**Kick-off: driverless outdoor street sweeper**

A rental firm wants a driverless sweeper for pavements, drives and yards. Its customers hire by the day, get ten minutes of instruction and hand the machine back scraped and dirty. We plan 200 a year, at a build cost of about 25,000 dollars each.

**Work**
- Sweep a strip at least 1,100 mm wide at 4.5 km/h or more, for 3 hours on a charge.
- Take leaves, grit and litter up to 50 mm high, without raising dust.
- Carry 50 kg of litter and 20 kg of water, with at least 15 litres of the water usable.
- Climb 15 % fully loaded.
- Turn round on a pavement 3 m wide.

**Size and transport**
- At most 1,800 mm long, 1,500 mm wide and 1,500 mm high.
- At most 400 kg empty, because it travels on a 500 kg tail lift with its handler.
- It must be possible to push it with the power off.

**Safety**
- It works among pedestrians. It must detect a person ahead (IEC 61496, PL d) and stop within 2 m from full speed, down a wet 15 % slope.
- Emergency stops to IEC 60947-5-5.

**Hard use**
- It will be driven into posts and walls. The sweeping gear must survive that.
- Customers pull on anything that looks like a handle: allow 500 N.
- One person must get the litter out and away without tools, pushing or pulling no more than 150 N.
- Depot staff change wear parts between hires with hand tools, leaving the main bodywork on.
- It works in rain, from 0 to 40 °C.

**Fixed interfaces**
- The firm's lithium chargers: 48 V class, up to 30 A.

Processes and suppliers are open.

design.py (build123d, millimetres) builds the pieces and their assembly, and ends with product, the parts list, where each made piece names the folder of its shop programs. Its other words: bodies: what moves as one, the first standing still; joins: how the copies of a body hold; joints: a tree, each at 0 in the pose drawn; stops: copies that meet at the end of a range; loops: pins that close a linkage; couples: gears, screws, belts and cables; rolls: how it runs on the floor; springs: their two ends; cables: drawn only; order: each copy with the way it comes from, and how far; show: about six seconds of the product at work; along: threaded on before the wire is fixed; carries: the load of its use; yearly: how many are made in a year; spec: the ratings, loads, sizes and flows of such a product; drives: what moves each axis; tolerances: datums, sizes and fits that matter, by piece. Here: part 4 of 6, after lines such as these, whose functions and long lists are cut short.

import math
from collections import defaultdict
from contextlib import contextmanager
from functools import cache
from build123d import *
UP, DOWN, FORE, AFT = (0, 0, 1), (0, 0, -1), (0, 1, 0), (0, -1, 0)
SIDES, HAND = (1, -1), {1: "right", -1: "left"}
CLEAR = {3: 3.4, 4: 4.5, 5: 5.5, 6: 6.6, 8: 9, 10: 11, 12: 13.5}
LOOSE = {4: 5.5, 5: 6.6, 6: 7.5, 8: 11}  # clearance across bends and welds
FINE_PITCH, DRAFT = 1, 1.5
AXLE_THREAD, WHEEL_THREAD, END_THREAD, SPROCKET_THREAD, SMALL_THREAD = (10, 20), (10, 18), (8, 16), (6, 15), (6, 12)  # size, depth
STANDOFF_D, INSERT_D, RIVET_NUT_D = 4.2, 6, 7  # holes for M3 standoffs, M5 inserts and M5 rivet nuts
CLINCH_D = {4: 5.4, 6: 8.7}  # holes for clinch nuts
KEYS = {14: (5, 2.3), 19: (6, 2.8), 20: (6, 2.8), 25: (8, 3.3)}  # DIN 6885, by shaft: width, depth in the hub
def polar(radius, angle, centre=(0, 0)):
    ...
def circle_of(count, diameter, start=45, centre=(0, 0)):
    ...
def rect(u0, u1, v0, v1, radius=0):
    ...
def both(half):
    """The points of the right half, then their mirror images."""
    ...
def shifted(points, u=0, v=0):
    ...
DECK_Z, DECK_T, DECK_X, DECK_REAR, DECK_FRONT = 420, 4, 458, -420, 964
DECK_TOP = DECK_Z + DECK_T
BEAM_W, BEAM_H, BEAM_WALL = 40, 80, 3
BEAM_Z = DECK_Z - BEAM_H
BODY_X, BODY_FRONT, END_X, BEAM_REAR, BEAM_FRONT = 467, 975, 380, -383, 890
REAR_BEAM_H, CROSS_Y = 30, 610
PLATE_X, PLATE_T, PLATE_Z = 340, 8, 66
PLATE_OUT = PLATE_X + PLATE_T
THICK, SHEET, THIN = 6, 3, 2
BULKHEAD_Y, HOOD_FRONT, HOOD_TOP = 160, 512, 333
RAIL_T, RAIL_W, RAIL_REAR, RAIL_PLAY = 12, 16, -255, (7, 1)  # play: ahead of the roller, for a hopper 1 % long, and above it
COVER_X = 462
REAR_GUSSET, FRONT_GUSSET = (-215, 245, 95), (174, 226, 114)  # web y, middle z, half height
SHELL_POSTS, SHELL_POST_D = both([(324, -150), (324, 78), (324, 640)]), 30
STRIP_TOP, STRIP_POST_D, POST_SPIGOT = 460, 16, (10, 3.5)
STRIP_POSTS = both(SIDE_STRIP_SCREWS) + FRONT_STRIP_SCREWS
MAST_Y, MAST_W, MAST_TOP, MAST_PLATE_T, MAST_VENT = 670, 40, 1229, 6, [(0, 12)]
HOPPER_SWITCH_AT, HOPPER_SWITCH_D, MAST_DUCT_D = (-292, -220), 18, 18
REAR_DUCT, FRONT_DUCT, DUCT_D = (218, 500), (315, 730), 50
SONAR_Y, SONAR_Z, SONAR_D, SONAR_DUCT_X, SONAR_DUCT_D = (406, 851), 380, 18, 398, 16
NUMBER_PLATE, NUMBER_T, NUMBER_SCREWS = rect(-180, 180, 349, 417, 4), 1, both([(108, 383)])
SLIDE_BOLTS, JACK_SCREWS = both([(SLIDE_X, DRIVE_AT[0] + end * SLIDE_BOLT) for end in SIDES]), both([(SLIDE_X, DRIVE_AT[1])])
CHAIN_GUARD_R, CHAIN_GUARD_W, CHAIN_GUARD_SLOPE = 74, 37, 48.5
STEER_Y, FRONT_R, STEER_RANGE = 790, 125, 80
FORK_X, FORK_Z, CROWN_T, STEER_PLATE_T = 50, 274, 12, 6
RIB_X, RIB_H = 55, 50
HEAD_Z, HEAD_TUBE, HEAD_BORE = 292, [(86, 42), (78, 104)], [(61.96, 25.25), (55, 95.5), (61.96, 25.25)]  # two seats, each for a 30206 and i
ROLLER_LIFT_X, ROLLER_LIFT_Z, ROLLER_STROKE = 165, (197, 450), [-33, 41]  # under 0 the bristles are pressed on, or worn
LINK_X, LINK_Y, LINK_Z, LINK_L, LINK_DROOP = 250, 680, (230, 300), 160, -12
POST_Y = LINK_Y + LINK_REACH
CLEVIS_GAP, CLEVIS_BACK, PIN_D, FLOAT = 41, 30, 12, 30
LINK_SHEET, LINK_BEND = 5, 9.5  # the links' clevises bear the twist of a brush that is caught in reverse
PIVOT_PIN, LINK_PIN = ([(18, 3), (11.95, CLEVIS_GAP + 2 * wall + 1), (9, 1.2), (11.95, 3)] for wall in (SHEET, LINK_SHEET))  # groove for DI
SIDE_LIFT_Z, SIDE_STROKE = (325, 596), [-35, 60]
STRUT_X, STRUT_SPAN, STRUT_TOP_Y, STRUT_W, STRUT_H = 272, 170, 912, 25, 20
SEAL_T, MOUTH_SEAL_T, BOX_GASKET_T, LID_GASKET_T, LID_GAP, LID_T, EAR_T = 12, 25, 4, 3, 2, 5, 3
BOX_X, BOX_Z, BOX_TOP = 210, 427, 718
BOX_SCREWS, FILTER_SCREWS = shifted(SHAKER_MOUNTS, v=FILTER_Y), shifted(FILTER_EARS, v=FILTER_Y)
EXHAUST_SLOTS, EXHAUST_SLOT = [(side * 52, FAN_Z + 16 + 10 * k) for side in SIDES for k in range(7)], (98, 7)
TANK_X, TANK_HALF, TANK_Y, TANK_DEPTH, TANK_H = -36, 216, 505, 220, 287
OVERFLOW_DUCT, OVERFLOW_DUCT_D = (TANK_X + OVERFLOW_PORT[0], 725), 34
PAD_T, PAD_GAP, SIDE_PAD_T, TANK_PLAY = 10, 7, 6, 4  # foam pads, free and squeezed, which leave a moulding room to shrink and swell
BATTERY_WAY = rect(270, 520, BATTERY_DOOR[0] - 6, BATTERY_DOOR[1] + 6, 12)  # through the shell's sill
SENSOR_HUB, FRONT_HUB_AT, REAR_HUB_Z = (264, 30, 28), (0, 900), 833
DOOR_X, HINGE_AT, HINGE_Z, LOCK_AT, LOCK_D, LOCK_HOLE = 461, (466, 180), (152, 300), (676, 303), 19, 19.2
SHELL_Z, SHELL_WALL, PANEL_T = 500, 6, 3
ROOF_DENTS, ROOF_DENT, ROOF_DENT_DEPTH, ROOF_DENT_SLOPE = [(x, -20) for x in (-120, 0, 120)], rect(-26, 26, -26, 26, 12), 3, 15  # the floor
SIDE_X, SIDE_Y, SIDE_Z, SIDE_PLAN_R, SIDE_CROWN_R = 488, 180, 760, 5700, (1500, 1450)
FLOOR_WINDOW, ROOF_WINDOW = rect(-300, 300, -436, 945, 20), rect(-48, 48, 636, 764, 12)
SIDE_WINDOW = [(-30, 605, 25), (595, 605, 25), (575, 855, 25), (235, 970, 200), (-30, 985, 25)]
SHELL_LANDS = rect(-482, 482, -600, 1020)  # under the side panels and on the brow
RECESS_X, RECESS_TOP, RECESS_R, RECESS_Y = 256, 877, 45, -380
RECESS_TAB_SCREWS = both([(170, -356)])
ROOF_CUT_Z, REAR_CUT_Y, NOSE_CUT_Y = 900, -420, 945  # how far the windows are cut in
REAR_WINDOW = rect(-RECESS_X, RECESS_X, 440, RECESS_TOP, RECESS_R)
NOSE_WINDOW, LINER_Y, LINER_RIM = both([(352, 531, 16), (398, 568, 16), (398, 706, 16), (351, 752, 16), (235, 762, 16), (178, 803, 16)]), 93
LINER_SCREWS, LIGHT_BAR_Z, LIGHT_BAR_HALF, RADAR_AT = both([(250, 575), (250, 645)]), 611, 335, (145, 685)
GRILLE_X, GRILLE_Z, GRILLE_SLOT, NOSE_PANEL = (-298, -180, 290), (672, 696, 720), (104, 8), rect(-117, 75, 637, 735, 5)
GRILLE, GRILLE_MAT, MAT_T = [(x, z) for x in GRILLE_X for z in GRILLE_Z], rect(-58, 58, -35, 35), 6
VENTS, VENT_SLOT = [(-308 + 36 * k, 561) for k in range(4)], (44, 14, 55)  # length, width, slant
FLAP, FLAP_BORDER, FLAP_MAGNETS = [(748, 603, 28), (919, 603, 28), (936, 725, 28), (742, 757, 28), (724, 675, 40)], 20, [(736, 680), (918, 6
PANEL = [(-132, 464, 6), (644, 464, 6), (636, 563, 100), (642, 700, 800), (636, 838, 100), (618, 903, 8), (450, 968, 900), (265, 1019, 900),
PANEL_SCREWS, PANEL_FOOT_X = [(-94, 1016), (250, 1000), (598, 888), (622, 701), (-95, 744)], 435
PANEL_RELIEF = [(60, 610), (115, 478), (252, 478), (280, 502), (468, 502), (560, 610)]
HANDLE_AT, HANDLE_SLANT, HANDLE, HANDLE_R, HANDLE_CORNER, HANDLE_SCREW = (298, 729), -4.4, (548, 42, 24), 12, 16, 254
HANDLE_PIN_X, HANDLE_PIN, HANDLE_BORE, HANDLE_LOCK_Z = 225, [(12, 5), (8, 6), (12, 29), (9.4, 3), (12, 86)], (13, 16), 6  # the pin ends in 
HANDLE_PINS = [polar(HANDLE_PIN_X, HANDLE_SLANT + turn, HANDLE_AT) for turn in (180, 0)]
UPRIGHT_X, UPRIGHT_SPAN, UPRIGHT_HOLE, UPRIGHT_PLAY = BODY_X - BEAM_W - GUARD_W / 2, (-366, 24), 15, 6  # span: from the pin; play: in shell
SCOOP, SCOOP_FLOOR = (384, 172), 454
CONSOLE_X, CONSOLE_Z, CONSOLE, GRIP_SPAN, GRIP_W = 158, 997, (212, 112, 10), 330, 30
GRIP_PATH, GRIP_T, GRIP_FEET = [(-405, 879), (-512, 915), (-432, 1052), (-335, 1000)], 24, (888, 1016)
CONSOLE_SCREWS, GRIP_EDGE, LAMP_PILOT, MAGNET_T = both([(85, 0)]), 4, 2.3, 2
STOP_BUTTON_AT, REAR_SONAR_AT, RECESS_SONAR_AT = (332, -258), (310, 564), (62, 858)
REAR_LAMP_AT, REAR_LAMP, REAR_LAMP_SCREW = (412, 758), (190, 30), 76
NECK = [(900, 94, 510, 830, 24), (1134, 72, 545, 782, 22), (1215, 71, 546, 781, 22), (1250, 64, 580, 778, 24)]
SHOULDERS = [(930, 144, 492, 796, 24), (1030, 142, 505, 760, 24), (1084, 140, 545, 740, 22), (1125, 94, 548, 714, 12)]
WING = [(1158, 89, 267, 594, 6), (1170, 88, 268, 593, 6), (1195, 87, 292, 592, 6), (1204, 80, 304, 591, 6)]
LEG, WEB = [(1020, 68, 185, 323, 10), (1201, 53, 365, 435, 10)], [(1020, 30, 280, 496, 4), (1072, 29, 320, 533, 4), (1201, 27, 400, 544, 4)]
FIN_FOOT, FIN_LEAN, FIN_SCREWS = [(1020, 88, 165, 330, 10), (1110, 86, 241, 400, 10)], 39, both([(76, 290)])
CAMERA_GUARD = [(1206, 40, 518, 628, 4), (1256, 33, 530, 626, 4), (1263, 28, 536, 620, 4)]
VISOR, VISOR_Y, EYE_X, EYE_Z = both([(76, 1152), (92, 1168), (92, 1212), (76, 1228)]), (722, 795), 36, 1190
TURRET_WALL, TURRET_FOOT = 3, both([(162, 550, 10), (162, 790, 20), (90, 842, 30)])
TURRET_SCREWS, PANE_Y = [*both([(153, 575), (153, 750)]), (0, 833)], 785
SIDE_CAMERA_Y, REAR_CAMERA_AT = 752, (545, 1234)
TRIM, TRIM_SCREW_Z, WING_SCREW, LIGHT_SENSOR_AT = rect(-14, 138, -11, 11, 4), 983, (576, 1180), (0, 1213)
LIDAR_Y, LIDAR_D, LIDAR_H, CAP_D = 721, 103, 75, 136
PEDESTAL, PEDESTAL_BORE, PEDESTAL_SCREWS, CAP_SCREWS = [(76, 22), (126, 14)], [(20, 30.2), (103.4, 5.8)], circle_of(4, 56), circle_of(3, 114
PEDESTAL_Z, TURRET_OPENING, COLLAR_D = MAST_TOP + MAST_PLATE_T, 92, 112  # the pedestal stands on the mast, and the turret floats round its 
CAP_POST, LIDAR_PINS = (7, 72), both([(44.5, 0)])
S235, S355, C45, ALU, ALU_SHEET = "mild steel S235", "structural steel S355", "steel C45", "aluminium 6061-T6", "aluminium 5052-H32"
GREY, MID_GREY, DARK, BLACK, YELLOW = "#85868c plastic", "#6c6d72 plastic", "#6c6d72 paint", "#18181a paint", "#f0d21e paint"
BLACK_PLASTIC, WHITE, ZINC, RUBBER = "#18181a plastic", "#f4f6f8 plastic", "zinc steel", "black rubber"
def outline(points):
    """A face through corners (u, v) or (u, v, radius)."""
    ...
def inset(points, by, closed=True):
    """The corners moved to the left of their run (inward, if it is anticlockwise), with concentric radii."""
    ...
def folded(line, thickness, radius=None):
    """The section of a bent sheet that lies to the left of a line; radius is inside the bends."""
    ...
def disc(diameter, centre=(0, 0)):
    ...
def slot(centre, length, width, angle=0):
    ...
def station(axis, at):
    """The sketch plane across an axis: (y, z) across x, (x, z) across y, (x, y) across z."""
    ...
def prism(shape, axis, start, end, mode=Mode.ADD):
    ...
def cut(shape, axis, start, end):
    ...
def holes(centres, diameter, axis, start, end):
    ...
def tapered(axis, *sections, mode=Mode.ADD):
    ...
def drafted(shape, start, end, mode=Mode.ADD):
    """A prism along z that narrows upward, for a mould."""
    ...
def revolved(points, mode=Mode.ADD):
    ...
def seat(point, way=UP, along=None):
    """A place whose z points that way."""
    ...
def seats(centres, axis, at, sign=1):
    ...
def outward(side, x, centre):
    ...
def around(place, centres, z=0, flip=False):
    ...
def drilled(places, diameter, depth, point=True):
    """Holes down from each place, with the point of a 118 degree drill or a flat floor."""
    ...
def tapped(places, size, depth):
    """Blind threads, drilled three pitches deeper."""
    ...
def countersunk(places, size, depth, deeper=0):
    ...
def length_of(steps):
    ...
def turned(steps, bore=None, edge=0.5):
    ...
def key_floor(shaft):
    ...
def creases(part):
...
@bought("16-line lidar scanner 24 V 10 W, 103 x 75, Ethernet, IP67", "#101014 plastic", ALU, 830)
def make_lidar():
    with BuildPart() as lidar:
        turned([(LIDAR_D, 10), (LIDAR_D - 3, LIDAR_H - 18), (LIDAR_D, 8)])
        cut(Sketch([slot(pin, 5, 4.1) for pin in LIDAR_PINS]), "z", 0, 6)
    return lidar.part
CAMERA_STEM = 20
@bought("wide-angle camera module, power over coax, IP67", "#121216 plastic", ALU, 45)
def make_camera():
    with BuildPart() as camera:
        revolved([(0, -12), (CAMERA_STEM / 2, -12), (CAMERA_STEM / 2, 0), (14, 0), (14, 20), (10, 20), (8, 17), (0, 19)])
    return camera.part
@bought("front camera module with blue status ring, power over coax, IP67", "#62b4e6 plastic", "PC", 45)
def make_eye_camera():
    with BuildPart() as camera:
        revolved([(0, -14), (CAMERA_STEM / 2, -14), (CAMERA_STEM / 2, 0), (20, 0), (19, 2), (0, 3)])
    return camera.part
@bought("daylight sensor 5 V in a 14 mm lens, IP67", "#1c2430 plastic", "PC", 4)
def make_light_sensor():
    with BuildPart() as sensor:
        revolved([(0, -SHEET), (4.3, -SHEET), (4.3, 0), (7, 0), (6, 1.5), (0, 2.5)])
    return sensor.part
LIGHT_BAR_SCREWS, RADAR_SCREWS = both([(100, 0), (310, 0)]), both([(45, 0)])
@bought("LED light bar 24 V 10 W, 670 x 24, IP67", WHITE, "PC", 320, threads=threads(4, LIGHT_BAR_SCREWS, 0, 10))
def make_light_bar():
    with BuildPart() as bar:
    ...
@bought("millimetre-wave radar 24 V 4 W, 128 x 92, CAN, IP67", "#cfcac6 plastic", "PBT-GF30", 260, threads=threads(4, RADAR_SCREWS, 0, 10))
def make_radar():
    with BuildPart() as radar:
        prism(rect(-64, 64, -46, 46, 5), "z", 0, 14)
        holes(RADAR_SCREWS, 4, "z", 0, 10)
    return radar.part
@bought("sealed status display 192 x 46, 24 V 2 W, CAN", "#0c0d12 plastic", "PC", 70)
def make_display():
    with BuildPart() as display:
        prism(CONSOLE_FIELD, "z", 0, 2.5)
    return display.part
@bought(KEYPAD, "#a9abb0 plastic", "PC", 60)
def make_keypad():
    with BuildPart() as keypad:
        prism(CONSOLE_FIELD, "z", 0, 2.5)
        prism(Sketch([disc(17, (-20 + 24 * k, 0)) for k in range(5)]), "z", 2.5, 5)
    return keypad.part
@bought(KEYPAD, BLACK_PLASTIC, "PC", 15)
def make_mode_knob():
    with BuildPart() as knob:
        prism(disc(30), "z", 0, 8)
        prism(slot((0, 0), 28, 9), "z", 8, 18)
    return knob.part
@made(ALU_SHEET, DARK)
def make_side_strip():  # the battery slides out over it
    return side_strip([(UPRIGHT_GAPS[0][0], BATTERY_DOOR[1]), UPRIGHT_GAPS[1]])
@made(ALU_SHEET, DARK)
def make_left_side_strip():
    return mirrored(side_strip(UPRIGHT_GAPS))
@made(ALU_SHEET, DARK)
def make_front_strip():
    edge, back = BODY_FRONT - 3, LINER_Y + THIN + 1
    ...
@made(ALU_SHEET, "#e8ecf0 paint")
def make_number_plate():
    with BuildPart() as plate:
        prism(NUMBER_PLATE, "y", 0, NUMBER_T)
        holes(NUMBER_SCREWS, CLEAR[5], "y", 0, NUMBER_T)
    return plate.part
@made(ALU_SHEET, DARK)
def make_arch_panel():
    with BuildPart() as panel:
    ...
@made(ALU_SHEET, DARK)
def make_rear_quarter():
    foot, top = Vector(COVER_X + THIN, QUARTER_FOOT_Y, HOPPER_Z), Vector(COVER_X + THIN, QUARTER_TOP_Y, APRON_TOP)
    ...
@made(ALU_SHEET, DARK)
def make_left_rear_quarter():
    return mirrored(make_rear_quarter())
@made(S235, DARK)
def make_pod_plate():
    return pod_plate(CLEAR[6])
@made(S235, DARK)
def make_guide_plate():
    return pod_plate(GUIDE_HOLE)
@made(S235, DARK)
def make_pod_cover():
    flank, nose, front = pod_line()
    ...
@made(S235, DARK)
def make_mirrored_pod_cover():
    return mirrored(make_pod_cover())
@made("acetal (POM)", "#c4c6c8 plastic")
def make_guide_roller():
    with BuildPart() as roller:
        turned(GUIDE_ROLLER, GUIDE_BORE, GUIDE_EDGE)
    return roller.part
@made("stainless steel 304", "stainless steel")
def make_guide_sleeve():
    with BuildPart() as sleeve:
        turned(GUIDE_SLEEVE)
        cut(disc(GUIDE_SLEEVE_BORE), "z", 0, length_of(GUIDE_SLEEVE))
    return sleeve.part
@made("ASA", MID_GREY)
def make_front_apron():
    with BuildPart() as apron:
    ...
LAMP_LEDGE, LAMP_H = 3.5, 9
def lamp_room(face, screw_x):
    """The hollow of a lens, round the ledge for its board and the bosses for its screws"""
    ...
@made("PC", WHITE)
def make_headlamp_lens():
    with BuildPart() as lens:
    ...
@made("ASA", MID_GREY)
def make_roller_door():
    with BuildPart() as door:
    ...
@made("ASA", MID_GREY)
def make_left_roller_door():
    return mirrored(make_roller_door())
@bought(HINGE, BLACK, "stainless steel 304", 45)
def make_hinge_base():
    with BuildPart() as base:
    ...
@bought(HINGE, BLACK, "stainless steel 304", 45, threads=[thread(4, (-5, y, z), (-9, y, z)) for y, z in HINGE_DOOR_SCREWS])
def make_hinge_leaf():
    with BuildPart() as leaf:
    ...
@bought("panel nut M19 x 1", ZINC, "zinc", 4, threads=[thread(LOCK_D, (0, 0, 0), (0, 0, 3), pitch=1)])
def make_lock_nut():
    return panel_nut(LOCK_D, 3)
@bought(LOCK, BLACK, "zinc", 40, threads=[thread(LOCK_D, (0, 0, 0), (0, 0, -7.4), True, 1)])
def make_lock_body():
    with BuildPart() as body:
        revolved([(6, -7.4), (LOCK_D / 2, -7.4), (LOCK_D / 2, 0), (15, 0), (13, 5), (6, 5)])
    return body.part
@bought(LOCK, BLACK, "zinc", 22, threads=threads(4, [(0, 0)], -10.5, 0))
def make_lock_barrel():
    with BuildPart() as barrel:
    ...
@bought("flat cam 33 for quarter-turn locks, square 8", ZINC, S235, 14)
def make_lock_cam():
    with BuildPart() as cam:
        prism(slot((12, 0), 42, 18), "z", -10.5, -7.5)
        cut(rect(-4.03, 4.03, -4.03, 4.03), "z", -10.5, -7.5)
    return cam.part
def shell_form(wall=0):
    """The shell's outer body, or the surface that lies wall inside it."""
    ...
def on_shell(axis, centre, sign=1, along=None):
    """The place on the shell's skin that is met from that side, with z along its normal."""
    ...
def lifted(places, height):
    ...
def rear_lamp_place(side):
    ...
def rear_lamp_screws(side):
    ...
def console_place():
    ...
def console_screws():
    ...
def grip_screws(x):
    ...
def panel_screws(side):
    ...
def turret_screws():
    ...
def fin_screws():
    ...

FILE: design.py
def flap_magnets():
    return [on_shell("x", centre, -1) for centre in FLAP_MAGNETS]


def stop_button_places():
    return [on_shell("z", centre) for centre in both([STOP_BUTTON_AT])]


def rear_sonar_places():
    return [on_shell("y", centre, -1) for centre in both([REAR_SONAR_AT])]


GRIP_X = [CONSOLE_X + side * GRIP_SPAN / 2 for side in SIDES]


def shell_holes():
    """Each drill's diameter, and the places where it goes through the shell."""
    return {
        CLEAR[3]: rear_lamp_screws(1) + rear_lamp_screws(-1),
        CLEAR[5]: console_screws() + turret_screws() + fin_screws(),
        CLEAR[6]: grip_screws(GRIP_X[0]) + grip_screws(GRIP_X[1]),
        INSERT_D: panel_screws(1) + panel_screws(-1),
        10: [rear_lamp_place(1), rear_lamp_place(-1)],
        16: seats(SHELL_POSTS, "z", SHELL_Z, -1),  # the shell slides round its sleeves as it warms
        SONAR_D: [*rear_sonar_places(), console_place()],
        22.3: stop_button_places() + seats([bolt for bolt in SLIDE_BOLTS if bolt[0] < 0], "z", SHELL_Z, -1),  # a socket reaches the motors' bolts through the floor
    }


@cache
def shell_moulding(wall=0):
    """The shell's body with the dents in its roof, and three small flats on which it lies while it is routed."""
    floor = inset(ROOF_DENT, -wall * math.tan(math.radians(ROOF_DENT_SLOPE / 2)))
    with BuildPart() as dent:
        tapered("z", (-ROOF_DENT_DEPTH - wall, floor), (1 - wall, inset(floor, -(ROOF_DENT_DEPTH + 1) / math.tan(math.radians(ROOF_DENT_SLOPE)))))
    with BuildPart() as body:
        prism(inset(SHELL_LANDS, wall), "z", 0, 1200)
        add(shell_form(wall), mode=Mode.INTERSECT)
        add([on_shell("z", centre) * dent.part for centre in ROOF_DENTS], mode=Mode.SUBTRACT)
    return body.part


@made("HDPE", GREY)
def make_shell():
    with BuildPart() as shell:
        add(shell_moulding())
        add(shell_moulding(SHELL_WALL), mode=Mode.SUBTRACT)
        countersunk(flap_magnets(), 5, SHELL_WALL + 1, MAGNET_T)
        cut(FLOOR_WINDOW, "z", SHELL_Z - 1, SHELL_Z + SHELL_WALL + 1)
        cut(Sketch([outline(hole) for hole in [BATTERY_WAY, *upright_holes(UPRIGHT_PLAY)]]), "z", SHELL_Z - 1, SIDE_WINDOW[0][1] + 1)
        cut(ROOF_WINDOW, "z", ROOF_CUT_Z, 1100)
        cut(REAR_WINDOW, "y", -500, REAR_CUT_Y)
        cut(NOSE_WINDOW, "y", NOSE_CUT_Y, 1050)
        for side in SIDES:
            cut(SIDE_WINDOW, "x", side * 380, side * 500)
            cut(Sketch([slot(centre, *VENT_SLOT) for centre in VENTS]), "x", side * 380, side * 500)
        cut(inset(FLAP, FLAP_BORDER), "x", -500, -400)
        for diameter, places in shell_holes().items():
            drilled(places, diameter, SHELL_WALL + 2)
    return shell.part


def skin_patch(shape, axis, start, end, outer, inner):
    """What lies inside an outline between two offsets of the shell's skin."""
    with BuildPart() as patch:
        prism(shape, axis, start, end)
        add(shell_form(outer), mode=Mode.INTERSECT)
        add(shell_form(inner), mode=Mode.SUBTRACT)
    return patch.part


PANEL_BASE_X = 380


@cache
def panel_form(wall=0):
    """The side panel's forming tool; with wall, the outside of the sheet on it."""
    slope, scoop_rim = wall * math.sqrt(2), SIDE_X + 8
    scoop = rect(-SCOOP[0] / 2, SCOOP[0] / 2, -SCOOP[1] / 2, SCOOP[1] / 2, 66)
    with BuildPart() as dish:
        extrude(outline(inset(scoop, slope)), scoop_rim - SCOOP_FLOOR - wall, taper=45)
        fillet(dish.edges().group_by(Axis.Z)[-1], 24 - wall)
    blank = rect(PANEL[0][0] - 45, PANEL[1][0] + 45, PANEL[0][1] - 35, 1090, 30)
    with BuildPart() as form:
        prism(inset(blank, -10), "x", PANEL_BASE_X - 5, 520)
        add(shell_form(-wall), mode=Mode.INTERSECT)
        prism(rect(blank[0][0] - 5, blank[1][0] + 5, blank[0][1] - 5, 620), "x", PANEL_BASE_X - 5, PANEL_FOOT_X + wall)
        tapered("x", (PANEL_FOOT_X + wall, inset(PANEL_RELIEF, -0.27 * wall)), (PANEL_FOOT_X + wall + 7, inset(PANEL_RELIEF, 12 - 0.27 * wall)))
        add(outward(-1, -scoop_rim, (HANDLE_AT[0] + 8, HANDLE_AT[1] + 2)) * Rot(0, 0, -HANDLE_SLANT) * dish.part, mode=Mode.SUBTRACT)
        fillet([e for e in creases(form.part) if (e @ 0.5).X > 470 and abs((e @ 0.5).Y - HANDLE_AT[0]) < SCOOP[0] / 2 + 10], 8 + wall)
        extrude(station("x", PANEL_BASE_X) * outline(blank), 125, taper=8, mode=Mode.INTERSECT)
    return form.part


def handle_place(side):
    rear, front = lifted([on_shell("x", at, side) for at in HANDLE_PINS], PANEL_T + 0.08)
    return seat((rear.position + front.position) / 2, rear.z_axis.direction + front.z_axis.direction, (front.position - rear.position) * side)


def handle_feet(side):
    """Where the handle's screws bear on the inside of the panel."""
    return lifted([handle_place(side) * screw for screw in handle_screws()], PANEL_T + 0.3)


def panel_holes(side):
    return {CLEAR[6]: lifted(panel_screws(side), PANEL_T) + handle_feet(side), UPRIGHT_HOLE: [handle_place(side) * bore * Pos(0, 0, PANEL_T + 0.5) for bore in handle_bores()]}


@made("ASA", GREY)
def make_side_panel():  # it laps over the shell, with no rebate
    with BuildPart() as panel:
        prism(PANEL, "x", PANEL_BASE_X + 2, 520)
        add(panel_form(PANEL_T), mode=Mode.INTERSECT)
        add(panel_form(), mode=Mode.SUBTRACT)
        for diameter, places in panel_holes(1).items():
            drilled(places, diameter, PANEL_T + 2)
    return panel.part


@made("ASA", GREY)
def make_left_side_panel():
    return mirrored(make_side_panel())


HANDLE_RAMP, HANDLE_FLAT = HANDLE_PIN_X / SIDE_PLAN_R, 180


def handle_back(x):
    """The height of the handle's back, whose ends lie on the crowned panel."""
    return (HANDLE_PIN_X - max(abs(x), HANDLE_FLAT)) * HANDLE_RAMP


def handle_screws():
    return [seat((side * HANDLE_SCREW, 0, handle_back(HANDLE_SCREW)), (-side * HANDLE_RAMP, 0, -1)) for side in SIDES]


def handle_bores():
    return seats(both([(HANDLE_PIN_X, 0)]), "z", 0, -1)


def handle_locks():
    return seats(both([(HANDLE_PIN_X, HANDLE_LOCK_Z)]), "y", -HANDLE[1] / 2, -1)


@made(ALU, YELLOW)
def make_side_handle():
    length, width, height = HANDLE
    with BuildPart() as handle:
        prism(rect(-length / 2, length / 2, -width / 2, width / 2, HANDLE_CORNER), "z", -4, height)
        fillet(handle.edges().group_by(Axis.Z)[-1], HANDLE_R)
        cut(both([(length / 2 + 5, -10), (length / 2 + 5, handle_back(length / 2 + 5)), (HANDLE_FLAT, handle_back(0))]), "y", -width, width)
        tapped(handle_screws(), *SMALL_THREAD)
        drilled(handle_bores(), *HANDLE_BORE)
        drilled(handle_locks(), 5, HANDLE[1] / 2)
    return handle.part


@made("alloy steel 42CrMo4", ZINC, threads=[thread(12, (0, 0, length_of(HANDLE_PIN[:-1])), (0, 0, length_of(HANDLE_PIN)), True)])
def make_handle_pin():  # quenched and tempered; its two nuts set it to the panel, in all three directions
    with BuildPart() as pin:
        turned(HANDLE_PIN)
    return pin.part


@made("ASA", GREY)
def make_service_flap():
    with BuildPart() as lip:
        tapered("x", (-470, inset(FLAP, FLAP_BORDER + 0.3)), (-420, inset(FLAP, FLAP_BORDER + 1)))
        tapered("x", (-470, inset(FLAP, FLAP_BORDER + 3.2)), (-420, inset(FLAP, FLAP_BORDER + 2.5)), mode=Mode.SUBTRACT)
        add(shell_form(-PANEL_T), mode=Mode.INTERSECT)
        add(shell_form(SHELL_WALL), mode=Mode.SUBTRACT)
    with BuildPart() as flap:
        add([skin_patch(FLAP, "x", -500, -400, -PANEL_T, 0), lip.part])
    return flap.part


@cache
def liner_form(wall=0):
    """The nose liner's back; with its wall taken off, the forming tool."""
    depth, draft = LINER_RIM + 12 - LINER_Y - max(wall, 0.1), 4  # the sheet thins as it is drawn, most at the sides
    with BuildPart() as form:
        extrude(station("y", LINER_RIM + 12) * outline(inset(NOSE_WINDOW, 1 + 0.9 * wall)), depth, taper=draft)
        fillet(form.edges().group_by(Axis.Y)[0], 8 - wall)
    return form.part


def liner_holes():
    return {
        LOOSE[5]: LINER_SCREWS,
        LOOSE[4]: shifted(LIGHT_BAR_SCREWS, v=LIGHT_BAR_Z) + shifted(RADAR_SCREWS, *RADAR_AT),
        12: [(0, LIGHT_BAR_Z), RADAR_AT],
    }


@made("ASA", BLACK_PLASTIC)
def make_nose_liner():
    with BuildPart() as liner:
        add(liner_form())
        add(liner_form(PANEL_T), mode=Mode.SUBTRACT)
        split(bisect_by=station("y", LINER_RIM))
        cut(Sketch([slot(centre, *GRILLE_SLOT) for centre in GRILLE]), "y", LINER_Y, LINER_Y + PANEL_T)
        for diameter, centres in liner_holes().items():
            holes(centres, diameter, "y", LINER_Y, LINER_Y + PANEL_T)
    return liner.part


@made("acrylic", BLACK_PLASTIC)
def make_nose_panel():
    with BuildPart() as panel:
        prism(NOSE_PANEL, "y", 0, SHEET)
    return panel.part


@made("foam", RUBBER)
def make_grille_mat():  # open-celled: it stops rain and dust, and lets air through
    with BuildPart() as mat:
        prism(GRILLE_MAT, "z", 0, MAT_T)
    return mat.part


@made(ALU_SHEET, BLACK)
def make_recess_plate():
    half, top, radius = RECESS_X - 2, RECESS_TOP - 2, RECESS_R - 2
    with BuildPart() as plate:
        prism(both([(half, DECK_TOP + 3), (half, top, radius)]), "y", 0, THIN)
        cut(rect(-BOX_X - 3, BOX_X + 3, DECK_Z - 30, BOX_TOP + 5, 22), "y", 0, THIN)
        prism(folded([(0, BOX_TOP + 10), (0, BOX_TOP), (40, BOX_TOP)], THIN), "x", -185, 185)
        holes(shifted(RECESS_TAB_SCREWS, v=-RECESS_Y), LOOSE[5], "z", BOX_TOP, BOX_TOP + THIN)
        holes(RECESS_SCREWS, LOOSE[5], "y", 0, THIN)
        holes(ears(SENSOR_HUB, (0, REAR_HUB_Z)), CLEAR[4], "y", 0, THIN)
        cut(Sketch([slot(centre, *EXHAUST_SLOT) for centre in EXHAUST_SLOTS]), "y", 0, THIN)
        holes([RECESS_SONAR_AT], SONAR_D, "y", 0, THIN)
    return plate.part


@made(ALU_SHEET, BLACK)
def make_recess_arch():
    half, top, foot = RECESS_X - 2, RECESS_TOP - 2, 480
    with BuildPart() as arch:
        prism(folded([(half, foot), (half, top), (-half, top), (-half, foot)], THIN, RECESS_R - 2 - THIN), "y", -100, 0)
        cut([(-94, foot - 1), (-92, 620), (-82, 720), (-53, 825), (-53, top + 1), (-101, top + 1), (-101, foot - 1)], "x", -RECESS_X, RECESS_X)
    return arch.part


def rear_lamp_room():
    return lamp_room(slot((0, 0), *(size - 2 * PANEL_T for size in REAR_LAMP)), REAR_LAMP_SCREW)


@made("PC", WHITE)
def make_rear_lamp_lens():
    with BuildPart() as lens:
        drafted(slot((0, 0), *REAR_LAMP), -4, LAMP_H)
        fillet(lens.edges().group_by(Axis.Z)[-1], 4)
        add(rear_lamp_place(1).inverse() * shell_form(), mode=Mode.SUBTRACT)
        add(rear_lamp_room(), mode=Mode.SUBTRACT)
    return lens.part


@cache
def console_room():
    length, width, height = CONSOLE
    with BuildPart() as room:
        drafted(outline(inset(rect(-length / 2, length / 2, -width / 2, width / 2, 14), PANEL_T)), -14, height - 2 * PANEL_T)
    return room.part


@made("ASA", BLACK_PLASTIC)
def make_console():
    length, width, height = CONSOLE
    rim = rect(-length / 2, length / 2, -width / 2, width / 2, 14)
    with BuildPart() as console:
        drafted(outline(rim), -14, height)
        fillet(console.edges().group_by(Axis.Z)[-1], 3)
        cut(inset(rim, 8), "z", height - PANEL_T, height)
        add(console_room(), mode=Mode.SUBTRACT)
        with Locations(*CONSOLE_SCREWS):
            Cone(5.8, 6, height - PANEL_T, align=(Align.CENTER, Align.CENTER, Align.MIN))
        add(console_place().inverse() * shell_form(), mode=Mode.SUBTRACT)
        cut(disc(SONAR_D), "z", 0, height)
        holes(CONSOLE_SCREWS, INSERT_D, "z", -1, height)
    return console.part


GRIP_PLACE = Pos(0, *GRIP_PATH[1]) * Rot(60, 0, 0)


@cache
def grip_profile():
    """A grip's outline; its feet lie on the shell."""
    with BuildPart() as blank:
        prism(folded([p[:2] for p in inset(GRIP_PATH, -GRIP_T / 2, closed=False)], GRIP_T, 10), "x", 0, GRIP_W)
        add(shell_form(), mode=Mode.SUBTRACT)
    return station("x", GRIP_W).to_local_coords(GRIP_PLACE.inverse() * blank.faces().sort_by(Axis.X)[-1])


def grip_threads():
    return [GRIP_PLACE.inverse() * screw * Rot(180, 0, 0) for screw in grip_screws(0)]


@made(ALU, BLACK)
def make_rear_grip():
    with BuildPart() as grip:
        prism(grip_profile(), "x", -GRIP_W / 2, GRIP_W / 2)
        chamfer(grip.edges().filter_by(Axis.X, reverse=True), GRIP_EDGE)
        tapped(grip_threads(), *SMALL_THREAD)
    return grip.part


# Turret

def faceted(rows, wall=0, mode=Mode.ADD, shut=False):
    """A body through rows with cut corners; with wall, the room in it, which is open below unless shut."""
    sections = []
    for k, (z, half, rear, front, corner) in enumerate(rows):
        plan = both([(half - corner, rear), (half, rear + corner), (half, front - corner), (half - corner, front)])
        sections.append((z + wall * ((k == 0) * (1 if shut else -1) - (k == len(rows) - 1)), inset(plan, wall)))
    tapered("z", *sections, mode=mode)


@cache
def turret_form(wall=0):
    with BuildPart() as form:
        faceted(NECK, wall)
        faceted(SHOULDERS, wall)
    return form.part


def side_camera_places():
    lean = math.tan(math.radians(DRAFT))
    return [seat((side * (VISOR[1][0] - (VISOR_Y[1] - SIDE_CAMERA_Y) * lean), SIDE_CAMERA_Y, EYE_Z), (side, -lean, 0)) for side in SIDES]


def eye_places(y):
    return seats(both([(EYE_X, EYE_Z)]), "y", y)


def camera_ducts(x):
    return [outward(side, x, (SIDE_CAMERA_Y, EYE_Z)) for side in SIDES]


def on_facet(rows, z, corner):
    """The point at a height on the line through a corner(row) of two rows, and that line's way."""
    low, high = (Vector(*corner(*row[1:]), row[0]) for row in rows)
    return low + (high - low) * (z - low.Z) / (high.Z - low.Z), high - low


def trim_place(side):
    point, rise = on_facet(NECK[:2], TRIM_SCREW_Z, lambda half, rear, front, corner: (side * (half - corner / 2), front - corner / 2))
    return seat(point, rise.cross(Vector(1, -side, 0)), rise)


def wing_screw(rows, side):
    point, rise = on_facet(rows[1:3], WING_SCREW[1], lambda half, *_: (side * half, WING_SCREW[0]))
    return seat(point, Vector(0, side, 0).cross(rise))


@cache
def turret_blank():
    with BuildPart() as turret:
        add(turret_form())
        with BuildPart(mode=Mode.ADD):
            prism(TURRET_FOOT, "z", 905, 1100)
            add(shell_form(-PANEL_T), mode=Mode.INTERSECT)
        add(turret_form(TURRET_WALL), mode=Mode.SUBTRACT)
        add(shell_form(), mode=Mode.SUBTRACT)
        extrude(station("z", NECK[-1][0]) * disc(TURRET_OPENING, (0, LIDAR_Y)), -TURRET_WALL, taper=DRAFT, mode=Mode.SUBTRACT)
    return turret.part


def turret_holes():
    return {
        CLEAR[4]: [trim_place(side) for side in SIDES],
        LOOSE[5]: lifted(turret_screws(), PANEL_T),
        RIVET_NUT_D: [wing_screw(NECK, side) for side in SIDES],
        CLEAR[8]: camera_ducts(NECK[1][1]) + seats([LIGHT_SENSOR_AT], "y", NECK[2][3]),
        CAMERA_STEM + 0.4: eye_places(NECK[1][3]) + [seat((0, 561, REAR_CAMERA_AT[1] - 3.5), (0, -1, 1))],
    }


@made("ASA", GREY)
def make_turret():
    return pierced(turret_blank(), turret_holes(), TURRET_WALL)


@made(ALU_SHEET, "#85868c paint")
def make_turret_trim():
    with BuildPart() as trim:
        prism(TRIM, "z", 0, THIN)
        cut(disc(CLEAR[4]), "z", 0, THIN)
    return trim.part


@cache
def visor_form(wall=0):
    """The hood, notched for the turret's neck; with wall, the room in it."""
    (low, half, _, front, corner), (high, *_) = NECK[1:3]

    def notch(back):
        return inset(both([(half + 1.5 - back, VISOR_Y[0] - 5), (half + 0.4 - back, front - corner - back), (half + 0.4 - corner - back, front - back)]), -wall)

    narrower = (VISOR_Y[1] - VISOR_Y[0]) * math.tan(math.radians(DRAFT))
    with BuildPart() as form:
        tapered("y", (VISOR_Y[0] + wall, inset(VISOR, wall + narrower)), (VISOR_Y[1], inset(VISOR, wall)))
        tapered("z", (low, notch(0)), (2 * high - low, notch(2)), mode=Mode.SUBTRACT)
        if wall:
            cut(both([(half - corner + 6, front - 3), (half - corner - 2, PANE_Y)]), "z", low, 2 * high - low)
    return form.part


@cache
def visor_blank():
    with BuildPart() as visor:
        add(visor_form())
        add(visor_form(TURRET_WALL), mode=Mode.SUBTRACT)
    return visor.part


def visor_holes():
    return {CAMERA_STEM + 0.4: eye_places(PANE_Y - 0.5) + side_camera_places(), CLEAR[8]: camera_ducts(NECK[1][1] + TURRET_WALL) + seats([LIGHT_SENSOR_AT], "y", PANE_Y)}


@made("ASA", GREY)
def make_visor():
    return pierced(visor_blank(), visor_holes(), TURRET_WALL)


@cache
def wing_form(wall=0):
    with BuildPart() as form:
        faceted(WING, wall)
    return form.part


@cache
def wing_blank():
    with BuildPart() as wing:
        add(wing_form())
        add([wing_form(PANEL_T), turret_form()], mode=Mode.SUBTRACT)
    return wing.part


WING_STANDS_OFF = round((wing_screw(WING, 1).position - wing_screw(NECK, 1).position).length, 1)


def wing_holes():
    return {LOOSE[5]: lifted([wing_screw(NECK, side) for side in SIDES], WING_STANDS_OFF + 0.1)}


@made("ASA", GREY)
def make_turret_wing():
    return pierced(wing_blank(), wing_holes(), PANEL_T)


@cache
def fin_form(wall=0):
    with BuildPart() as form:
        faceted(LEG, wall)
        faceted(WEB, wall)
    return form.part


def fin_gate():
    """A flat on the fin's top edge, square to the mould's pull"""
    top, _, _, front, _ = WEB[-1]
    return Plane((0, front, top), z_dir=(0, *polar(1, 90 - FIN_LEAN))).offset(-2.2)


@cache
def fin_blank():
    with BuildPart() as fin:
        faceted(FIN_FOOT)
        add(shell_form(-PANEL_T), mode=Mode.INTERSECT)
        add(fin_form())
        add(fin_form(TURRET_WALL), mode=Mode.SUBTRACT)
        add(shell_form(), mode=Mode.SUBTRACT)
        split(bisect_by=fin_gate(), keep=Keep.BOTTOM)
    return fin.part


def fin_holes():
    return {LOOSE[5]: lifted(fin_screws(), PANEL_T)}


@made("ASA", GREY)
def make_turret_fin():
    return pierced(fin_blank(), fin_holes(), PANEL_T)


@made("PA12", YELLOW)
def make_camera_guard():
    y, z = REAR_CAMERA_AT
    with BuildPart() as guard:
        faceted(CAMERA_GUARD)
        add(turret_form(), mode=Mode.SUBTRACT)
        cut(rect(-17, 17, z - 40, z + 18, 5), "y", y - 40, y)
        holes([(0, z)], CAMERA_STEM + 0.4, "y", y, y + 40)
    return guard.part


@made("acrylic", "#101014 plastic")
def make_visor_pane():
    with BuildPart() as pane:
        prism([(*p[:2], 2) for p in inset(VISOR, TURRET_WALL + 0.6)], "y", 0, SHEET)
        holes(both([(EYE_X, EYE_Z)]), CAMERA_STEM + 0.4, "y", 0, SHEET)
        holes([LIGHT_SENSOR_AT], CLEAR[8], "y", 0, SHEET)
    return pane.part


@made(ALU, "#85868c paint")
def make_lidar_pedestal():
    with BuildPart() as pedestal:
        turned(PEDESTAL, PEDESTAL_BORE)
        countersunk(seats(PEDESTAL_SCREWS, "z", PEDESTAL_BORE[0][1]), 5, PEDESTAL_BORE[0][1])
        holes(CAP_SCREWS, 4, "z", 0, length_of(PEDESTAL))
        holes(LIDAR_PINS, 4, "z", 0, PEDESTAL_BORE[0][1])
    return pedestal.part


@made("foam", RUBBER)
def make_pedestal_collar():
    return gasket(disc(PEDESTAL[0][0]), disc(COLLAR_D), PAD_T)


@made("foam", RUBBER)
def make_lidar_pad():
    with BuildPart() as pad:
        prism(disc(LIDAR_D - 3), "z", 0, BOX_GASKET_T)
    return pad.part


@bought("threaded spacer 7 x 72, M4 male-female", "stainless steel", "stainless steel 303", 22, threads=[thread(4, (0, 0, 0), (0, 0, -8), True), thread(4, (0, 0, CAP_POST[1]), (0, 0, CAP_POST[1] - 10))])
def make_cap_post():
    with BuildPart() as post:
        prism(circle_of(6, CAP_POST[0]), "z", 0, CAP_POST[1])
        prism(disc(4), "z", -8, 0)
        cut(disc(4), "z", CAP_POST[1] - 10, CAP_POST[1])
    return post.part


CAP_T = 5


@made(ALU_SHEET, "#c9cbd0 paint")
def make_lidar_cap():
    with BuildPart() as cap:
        prism(disc(CAP_D), "z", 0, CAP_T)
        holes(CAP_SCREWS, CLEAR[4], "z", 0, CAP_T)
    return cap.part


# Standard parts

BUTTON, CAP, HEX, SUNK, TAPPING = "ISO7380", "ISO4762", "ISO4017", "ISO10642", "TAPPING"
HEADS = {
    BUTTON: {3: (5.7, 1.65), 4: (7.6, 2.2), 5: (9.5, 2.75), 6: (10.5, 3.3), 8: (14, 4.4)},
    CAP: {6: (10, 6)},
    HEX: {6: (10, 4), 8: (13, 5.3), 10: (16, 6.4)},
    TAPPING: {2.9: (5.5, 2.4)},
}
NUTS = {4: (7, 3.2, 5), 5: (8, 4.7, 6.2), 6: (10, 5.2, 7), 8: (13, 6.8, 9.2), 12: (18, 10.8, 14.4)}  # across flats, hexagon, whole height
PLAIN, WIDE, HEAVY = "Washer", "Wide washer", "Heavy washer"
WASHERS = {  # bore, outside, thickness
    PLAIN: {4: (4.3, 9, 0.8), 5: (5.3, 10, 1), 6: (6.4, 12, 1.6), 8: (8.4, 16, 1.6), 12: (13, 24, 2.5)},
    WIDE: {5: (5.3, 20, 1.5), 6: (6.4, 20, 1.5), 8: (8.4, 25, 4)},
    HEAVY: {6: (6.4, 17, 3)},  # DIN 7349
}
SPACERS = {5: (5.3, 8), 6: (6.6, 12), 8: (8.4, 11), 20: (20.1, 26)}  # bore, outside
BEARINGS = {6204: (20, 28.6, 47, 14), 6205: (25, 33.6, 52, 15)}  # bore, inner ring, outside, width
BEARING_GRAMS = {6204: (36, 70), 6205: (44, 84)}


def hexagon(across_flats):
    return circle_of(6, across_flats / math.cos(math.pi / 6), 0)


@cache
def make_screw(kind, size, length):
    r = size / 2
    tip = [(0, -length), (0.2 * r, -length), (r, 0.8 * size - length)] if kind == TAPPING else [(0, -length), (r - 0.5, -length), (r, 0.5 - length)]
    with BuildPart() as screw:
        if kind == SUNK:
            revolved([*tip, (r, -0.62 * size), (1.12 * size, 0), (0, 0)])
            cut(hexagon(0.62 * size), "z", -0.4 * size, 0)
        elif kind == HEX:
            revolved([*tip, (r, 0), (0, 0)])
            prism(hexagon(HEADS[kind][size][0]), "z", 0, HEADS[kind][size][1])
        else:
            across, height = HEADS[kind][size]
            revolved([*tip, (r, 0), (across / 2, 0), (across / 2, height * {BUTTON: 0.25, TAPPING: 0.5, CAP: 0.95}[kind]), (across / 4, height), (0, height)])
            cut(hexagon(0.55 * size / 1.15), "z", 0.35 * height, height)
    return screw.part


@cache
def make_nut(size):
    across, body, height = NUTS[size]
    with BuildPart() as nut:
        prism(hexagon(across), "z", 0, body)
        prism(disc(0.9 * across), "z", 0, height)
        cut(disc(size), "z", 0, height)
    return nut.part

@piece(bought="ISO4032 M12")
def make_plain_nut():
    across, height, _ = NUTS[12]
    with BuildPart() as nut:
        prism(hexagon(across), "z", 0, height)
        cut(disc(12), "z", 0, height)
    return nut.part


@cache
def make_ring(bore, outside, start, end):
    with BuildPart() as ring:
        revolved(rect(bore / 2, outside / 2, start, end))
    return ring.part


def make_washer(kind, size):
    bore, outside, thickness = WASHERS[kind][size]
    return make_ring(bore, outside, 0, thickness)


def make_spacer(size, length):
    return make_ring(*SPACERS[size], 0, length)


@bought("self-locking bearing nut GUK M20 x 1, with nylon ring", ZINC, C45, 22, threads=[thread(20, (0, 0, 0), (0, 0, 8), pitch=FINE_PITCH)])
def make_bearing_locknut():
    with BuildPart() as nut:
        turned([(32, 8)], [(20, 8)])
        cut(Sketch([Rot(0, 0, 90 * k) * outline(rect(14, 17, -2, 2)) for k in range(4)]), "z", 0, 8)
    return nut.part


def make_inner_ring(number):
    bore, race, _, width = BEARINGS[number]
    with BuildPart() as ring:
        revolved(rect(bore / 2, race / 2, 0, width))
        revolved(rect(race / 2 - 1, race / 2, 4, width - 4), Mode.SUBTRACT)  # raceway
    return ring.part


def make_outer_ring(number):
    _, race, outside, width = BEARINGS[number]
    with BuildPart() as ring:
        revolved(rect(0.42 * outside, outside / 2, 0, width))
        revolved(rect(race / 2 + 0.02, outside / 2, 0.5, width - 0.5))  # seals
        revolved(rect(race / 2 - 0.98, outside / 2, 4.02, width - 4.02))  # the row of balls, as a ring
    return ring.part


@cache
def make_dowel(diameter, length):
    with BuildPart() as dowel:
        turned([(diameter, length)], edge=diameter / 10)
    return dowel.part


@cache
def make_key(shaft, middle, length):
    with BuildPart() as key:
        prism(slot((0, middle), length, KEYS[shaft][0], 90), "x", key_floor(shaft), shaft / 2 + KEYS[shaft][1] - 0.3)
    return key.part


SET_SCREW_L = 16


@piece(bought=f"ISO4026 M5x{SET_SCREW_L}")
def make_set_screw():
    with BuildPart() as screw:
        revolved([(0, -SET_SCREW_L), (1.5, -SET_SCREW_L), (2.5, 1 - SET_SCREW_L), (2.5, 0), (0, 0)])
        cut(hexagon(2.5), "z", -3, 0)
    return screw.part


@piece(bought="DIN6799 9")
def make_retaining_clip():
    with BuildPart() as clip:
        prism(disc(18.5), "z", 0, 1.1)
        cut(disc(9), "z", 0, 1.1)
        cut([(0, -3.3), (10, -5), (10, 5), (0, 3.3)], "z", 0, 1.1)
    return clip.part


@piece(bought="INSERT M5x5")
def make_insert():
    return make_ring(5, INSERT_D, -5, 0)


@bought("knurled flush rivet nut M5 for hole 7", ZINC, S235, 2, threads=threads(5, [(0, 0)], 0, -10))
def make_rivet_nut():  # the bulge that its setting forms behind the wall isn't drawn
    return make_ring(5, RIVET_NUT_D, -10, 0)


@piece(bought="STANDOFF M3x8")
def make_standoff():
    return make_ring(3, STANDOFF_D, 0, 8)


def magnet(diameter, height):
    with BuildPart() as slug:
        turned([(diameter, height)], edge=0.2)
    return slug.part


@bought("encoder magnet 6 x 3, magnetised across its diameter", "chrome", "neodymium", 0.7)
def make_encoder_magnet():
    return magnet(6, 3)


@piece(bought="MAGNET 10x2")
def make_flap_magnet():
    return magnet(10, MAGNET_T)


@cache
def make_clinch_nut(size):
    across, height = {4: (7.9, 2), 6: (11, 4)}[size]
    with BuildPart() as nut:
        prism(disc(across), "z", 0, height)
        prism(disc(CLINCH_D[size]), "z", -0.9, 0)
        cut(disc(size), "z", -0.9, height)
    return nut.part


# Assembly: each call places a copy on the body in hand and is the next step of the order.

PLACES, BODIES, JOINS, ORDER = defaultdict(list), defaultdict(list, frame=[]), [], []
JOINTS, LOOPS, STOPS, COUPLES, DRIVES, SPRINGS = [], [], [], [], [], []
bench = {"body": "frame", "steps": ORDER, "opening": None}
HERE, FLIP, RIGHT, LEFT, DECK = Location(), Rot(180, 0, 0), (1, 0, 0), (-1, 0, 0), "Deck-1"


def numbers(vector):
    return [round(value, 4) for value in Vector(vector)]


def way_of(place, local=UP):
    return (place * Pos(local)).position - place.position


def copy_of(name, place, body=None, **joins):
    PLACES[name].append(place)
    copy = f"{name}-{len(PLACES[name])}"
    BODIES[body or bench["body"]].append(copy)
    for kind, others in joins.items():
        JOINS.extend([copy, other, kind] for other in ([others] if isinstance(others, str) else others))
    return copy


def put(copies, way=UP, travel=200, **more):
    """A step: way is where the copies come from, a list of moves from their place outward, or a word for work in place."""
    if not bench["steps"]:
        how = {}
    elif isinstance(way, str):
        how = {"in_place": way}
    elif isinstance(way, list):
        how = {"path": [numbers(move) for move in way]}
    else:
        how = {"from": numbers(way), "travel": travel}
    bench["steps"].append({"put": copies, **how, **more})
    return copies


def fit(name, place=HERE, way=None, travel=200, **more):
    return put([copy_of(name, place, **more)], way or way_of(place), travel)[0]


def fit_all(name, places, travel=40, local=UP, **more):
    """Copies that come along their own axes; those that come the same way share a step."""
    if bench["opening"]:
        *middles, out = bench["opening"]
        return [fit(name, place, [way_of(place) * travel, *(Vector(middle) - place.position - way_of(place) * travel for middle in middles), out], **more) for place in places]
    steps = defaultdict(list)
    for place in places:
        steps[tuple(numbers(way_of(place, local)))].append(copy_of(name, place, **more))
    return [copy for way, copies in steps.items() for copy in put(copies, way, travel)]


@contextmanager
def on(body):
    before, bench["body"] = bench["body"], body
    yield
    bench["body"] = before


@contextmanager
def within(*way):
    """Work in a close place: small parts pass its middle, if one is given, and come in by the last move."""
    bench["opening"] = way
    yield
    bench["opening"] = None


IN_SHELL, IN_HOPPER = ((0, 200, 750), (0, 0, -400)), ((0, -100, 285), (0, 400, 0))
IN_WINDOW = {side: ((side * 330, 250, 750), (side * 400, 0, 0)) for side in SIDES}


@contextmanager
def group(name, way=UP, travel=300, body=None, **more):
    """What is built aside, and then put in as one."""
    outer, bench["steps"] = bench["steps"], []
    with on(body or bench["body"]):
        yield
    outer.append({"group": name, "steps": bench["steps"]})
    bench["steps"] = outer
    put(["@" + name], way, travel, **more)

def standard(name, size, **more):
    PIECES[name] = {"bought": size, **more}
    return name


def washers(kind, size, places, travel=25):
    """Fits washers, and gives the places on top of them."""
    bore, outside, thickness = WASHERS[kind][size]
    if kind == PLAIN:
        name = standard(f"{kind} M{size}", f"ISO7089 M{size}")
    else:
        name = standard(f"{kind} M{size}", f"{kind.lower()} {bore} x {outside} x {thickness}", finish=ZINC, material=S235)
    fit_all(name, places, max(travel, 3 * size))
    return lifted(places, thickness)


SCREW_NAMES = {BUTTON: "Button screw", CAP: "Cap screw", HEX: "Bolt", SUNK: "Countersunk screw", TAPPING: "Tapping screw"}


def screws(size, length, places, kind=BUTTON, washer=None, travel=10):
    # Every machine screw without a lock nut is ordered with a dry locking patch; only the bolts' names say so
    label = f"{'' if kind == TAPPING else 'M'}{size}x{length}"
    places = washers(washer, size, places, travel + 15) if washer else places
    return fit_all(standard(f"{SCREW_NAMES[kind]} {label}" + " with thread lock" * (kind == HEX), f"{kind} {label}"), places, length + travel)


def nuts(size, places, washer=None):
    places = washers(washer, size, places) if washer else places
    fit_all(standard(f"Nut M{size}", f"ISO10511 M{size}"), places, 30)


def clinch_nuts(size, places, plate):
    fit_all(standard(f"Clinch nut M{size}", f"CLINCH M{size}"), places, press=plate)


def spacer(size, length):
    bore, outside = SPACERS[size]
    return standard(f"Spacer {size}x{length}", f"spacer sleeve {bore} x {outside} x {length}", finish=ZINC, material=S235)


def bearing(number, place, way, inner_body, outer_body, housing):
    bore, _, outside, width = BEARINGS[number]
    size = f"sealed deep groove ball bearing {number}-2RS C3, {bore} x {outside} x {width}"
    inner, outer = (standard(f"Bearing {number} {ring} ring", size, finish="steel", material="bearing steel 100Cr6", grams=grams) for ring, grams in zip(("inner", "outer"), BEARING_GRAMS[number]))
    put([copy_of(inner, place, inner_body), copy_of(outer, place, outer_body, press=housing)], way, 60)


def key(shaft, length, place, way=None):
    name = standard(f"Key {KEYS[shaft][0]}x{length}", f"parallel key DIN 6885 A, {KEYS[shaft][0]} wide, {length} long", finish="steel", material=C45)
    fit(name, place, way or way_of(place, RIGHT), 40)


def dowel(size, place, way, hole):
    return fit(standard(f"Dowel {size}", f"ISO2338 {size}"), place, way, 90, press=hole)


def pin(point, side, wall, body=None, way=None):
    """A pin through a clevis of that wall, with its head on that side, and its clip."""
    name, steps = {SHEET: ("Pivot pin", PIVOT_PIN), LINK_SHEET: ("Link pin", LINK_PIN)}[wall]
    place = seat(Vector(point) + Vector(side * (CLEVIS_GAP / 2 + wall + steps[0][1]), 0, 0), (-side, 0, 0))
    shank = fit(name, place, way or (side, 0, 0), 65, body=body)
    fit("Retaining clip", place * Pos(0, 0, length_of(steps[:2]) + 0.05) * Rot(0, 0, 180), FORE, 25, body=body, snap=shank)


def motor(case, shaft, place, body, way, turn=0):
    return put([copy_of(case, place), copy_of(shaft, place * Rot(0, 0, turn), body)], way, 100)


def flange_screws(flange, place, plate, length, **more):
    screws(flange[2], length, around(place, circle_of(4, flange[1]), plate), **more)


def joint(name, parent, body, at, axis, kind="hinge", **more):
    JOINTS.append({"name": name, "type": kind, "on": parent, "moves": body, "at": numbers(at), "axis": numbers(axis), **more})


def loop(first, second, at):
    LOOPS.append({"between": [first, second], "at": numbers(at), "axis": numbers(RIGHT)})


def stop(name, at, *between):
    STOPS.append({"joint": name, "at": at, "between": list(between)})


def drive(name, by, rated, peak, speed, brake=False):
    DRIVES.append({"joint": name, "by": by, "rated": rated, "peak": peak, "speed": speed, "brake": brake})


def beside(side, x, thickness):
    """The place of a flat piece, drawn in (y, z), whose inner face is x from the middle."""
    return Location(station("x", x if side > 0 else -x - thickness))


def facing(side):
    return Rot(0, 0, 90 - 90 * side)


def weld_frame():
    clinch_nuts(6, seats(DECK_NUTS, "z", DECK_Z, -1), fit("Deck", Pos(0, 0, DECK_Z)))
    clinch_nuts(6, seats(FILTER_SCREWS, "z", DECK_TOP), DECK)
    beams = {side: fit("Side beam", Pos(side * (BODY_X - BEAM_W / 2), 0, SONAR_Z), DOWN, weld=DECK) for side in SIDES}
    front = fit("Front beam", Pos(0, BODY_FRONT - BEAM_W / 2, SONAR_Z), DOWN, weld=DECK)
    cross = fit("Cross beam", Pos(0, CROSS_Y + BEAM_W / 2, SONAR_Z), DOWN, weld=[DECK, *beams.values()])
    rear = fit("Rear beam", Pos(0, DECK_REAR + BEAM_W / 2, REAR_BEAM_Z), weld=DECK)
    fit("Latch keeper", HERE, AFT, weld=[DECK, rear])
    plates = {side: fit("Side plate", beside(side, PLATE_X, PLATE_T), DOWN, 400, weld=[DECK, cross]) for side in SIDES}
    with group("bulkhead", DOWN, 400):
        bulkhead = fit("Bulkhead", Pos(0, BULKHEAD_Y, 0), weld=[DECK, *plates.values()])
        clinch_nuts(6, seats(CROSS_SKIRT_NUTS, "y", BULKHEAD_Y, -1), bulkhead)
    with group("hood", DOWN, 400):
        hood = fit("Tunnel hood", Pos(0, HOOD_FRONT, 0), weld=[bulkhead, *plates.values()])
        clinch_nuts(6, seats(CROSS_SKIRT_NUTS, "y", HOOD_FRONT - THIN, -1), hood)
    for side in SIDES:
        fit("Hopper rail", beside(side, PLATE_X - RAIL_T, RAIL_T), AFT, 700, weld=plates[side])
        fit("Chain guard", beside(side, PLATE_OUT, CHAIN_GUARD_W), DOWN, 400, weld=plates[side])
        for name, (y, z, _) in (("Rear gusset", REAR_GUSSET), ("Front gusset", FRONT_GUSSET)):
            fit(name, Pos(side * COVER_X, y, z) * Rot(0, 90 - 90 * side, 0), (side, 0, 0), weld=[plates[side], beams[side]])
        fit("Stop tab", Pos(side * (DOOR_X - DECK_T / 2), LOCK_AT[0], BEAM_Z), DOWN, 400, weld=beams[side])
        for end in SIDES:
            weld_pod(side, end, beams[side])
        bracket = fit("Link bracket", Pos(side * LINK_X, LINK_Y, 0), DOWN, 400, weld=[cross, DECK])
        fit("Spring post", relief_posts(side)[0], travel=40, weld=bracket)
        fit("Side lift bracket", Pos(side * LINK_X, POST_Y, SIDE_LIFT_Z[1]) * facing(-1), weld=DECK)
        fit("Guard bracket", Pos(side * STRUT_X, 0, 0), DOWN, 400, weld=front)
        fit("Nose post", Pos(side * LINER_SCREWS[0][0], LINER_Y, 0), weld=DECK)
    fit("Roller lift bracket", Pos(ROLLER_LIFT_X, LINK_Y, ROLLER_LIFT_Z[1]), weld=DECK)
    with group("steering beam", DOWN, 400):
        plate = fit("Steering plate", Pos(0, STEER_Y, BEAM_Z - STEER_PLATE_T), weld=[cross, front])
        fit_all("Steering rib", [Pos(side * RIB_X, 0, BEAM_Z) for side in SIDES], weld=[plate, cross, front])
    fit("Head tube", Pos(0, STEER_Y, HEAD_Z), DOWN, 400, weld=plate)  # the deck only steadies its top, so that no weld warps that seat
    fit_all("Shell post", seats(SHELL_POSTS, "z", DECK_TOP - POST_SPIGOT[1]), 200, weld=DECK)
    fit_all("Strip post", seats(STRIP_POSTS, "z", DECK_TOP - POST_SPIGOT[1]), 200, weld=DECK)
    uprights = {fit("Handle upright", Pos(side * UPRIGHT_X, *at), UP, 400, weld=[DECK, beams[side]]): Pos(side * UPRIGHT_X, *at) for side in SIDES for at in HANDLE_PINS}
    tabs = fit_all("Stop tab", [Pos(TANK_X + side * (TANK_HALF + TANK_PLAY + DECK_T / 2), TANK_Y, DECK_TOP) * FLIP for side in SIDES], 200, DOWN, weld=DECK)
    mast = fit("Mast", Pos(0, MAST_Y, BEAM_Z), weld=[plate, cross])
    head = fit("Mast plate", Pos(0, LIDAR_Y, MAST_TOP), weld=mast)
    fit_all("Rivet nut", seats(NUMBER_SCREWS, "y", BODY_FRONT), crimp=front)
    for upright, place in uprights.items():
        fit("Tube plug", place * Pos(0, 0, UPRIGHT_SPAN[1]), press=upright)
    fit("Mast grommet", Pos(0, LIDAR_Y, MAST_TOP) * FLIP, snap=head)
    fit("Hopper switch", Pos(*HOPPER_SWITCH_AT, DECK_TOP))
    fit("Overflow grommet", Pos(*OVERFLOW_DUCT, DECK_TOP), snap=DECK)
    fit_all("Deck grommet", seats([REAR_DUCT, *both([FRONT_DUCT])], "z", DECK_TOP), snap=DECK)
    for side in SIDES:
        for y in SONAR_Y:
            fit("Small grommet", Pos(side * SONAR_DUCT_X, y, DECK_TOP), UP, 20, snap=DECK)
            fit("Beam grommet", outward(side, BODY_X - BEAM_W, (y, SONAR_Z)) * FLIP, [(-20 * side, 0, 0), (0, 0, -400)], snap=beams[side])
        fit_all("Ultrasonic sensor", [outward(side, BODY_X, (y, SONAR_Z)) for y in SONAR_Y], press=beams[side])
    for side, tab in zip(SIDES, tabs):
        fit("Tank side pad", seat((TANK_X + side * (TANK_HALF + TANK_PLAY), TANK_Y, DECK_TOP + 12), (-side, 0, 0)), UP, glue=tab)
    fit("Hopper top seal", Pos(0, 0, DECK_Z - SEAL_T), DOWN, 400, glue=DECK)
    fit("Hopper mouth seal", seat((0, BULKHEAD_Y, 0), AFT), AFT, 700, glue=bulkhead)
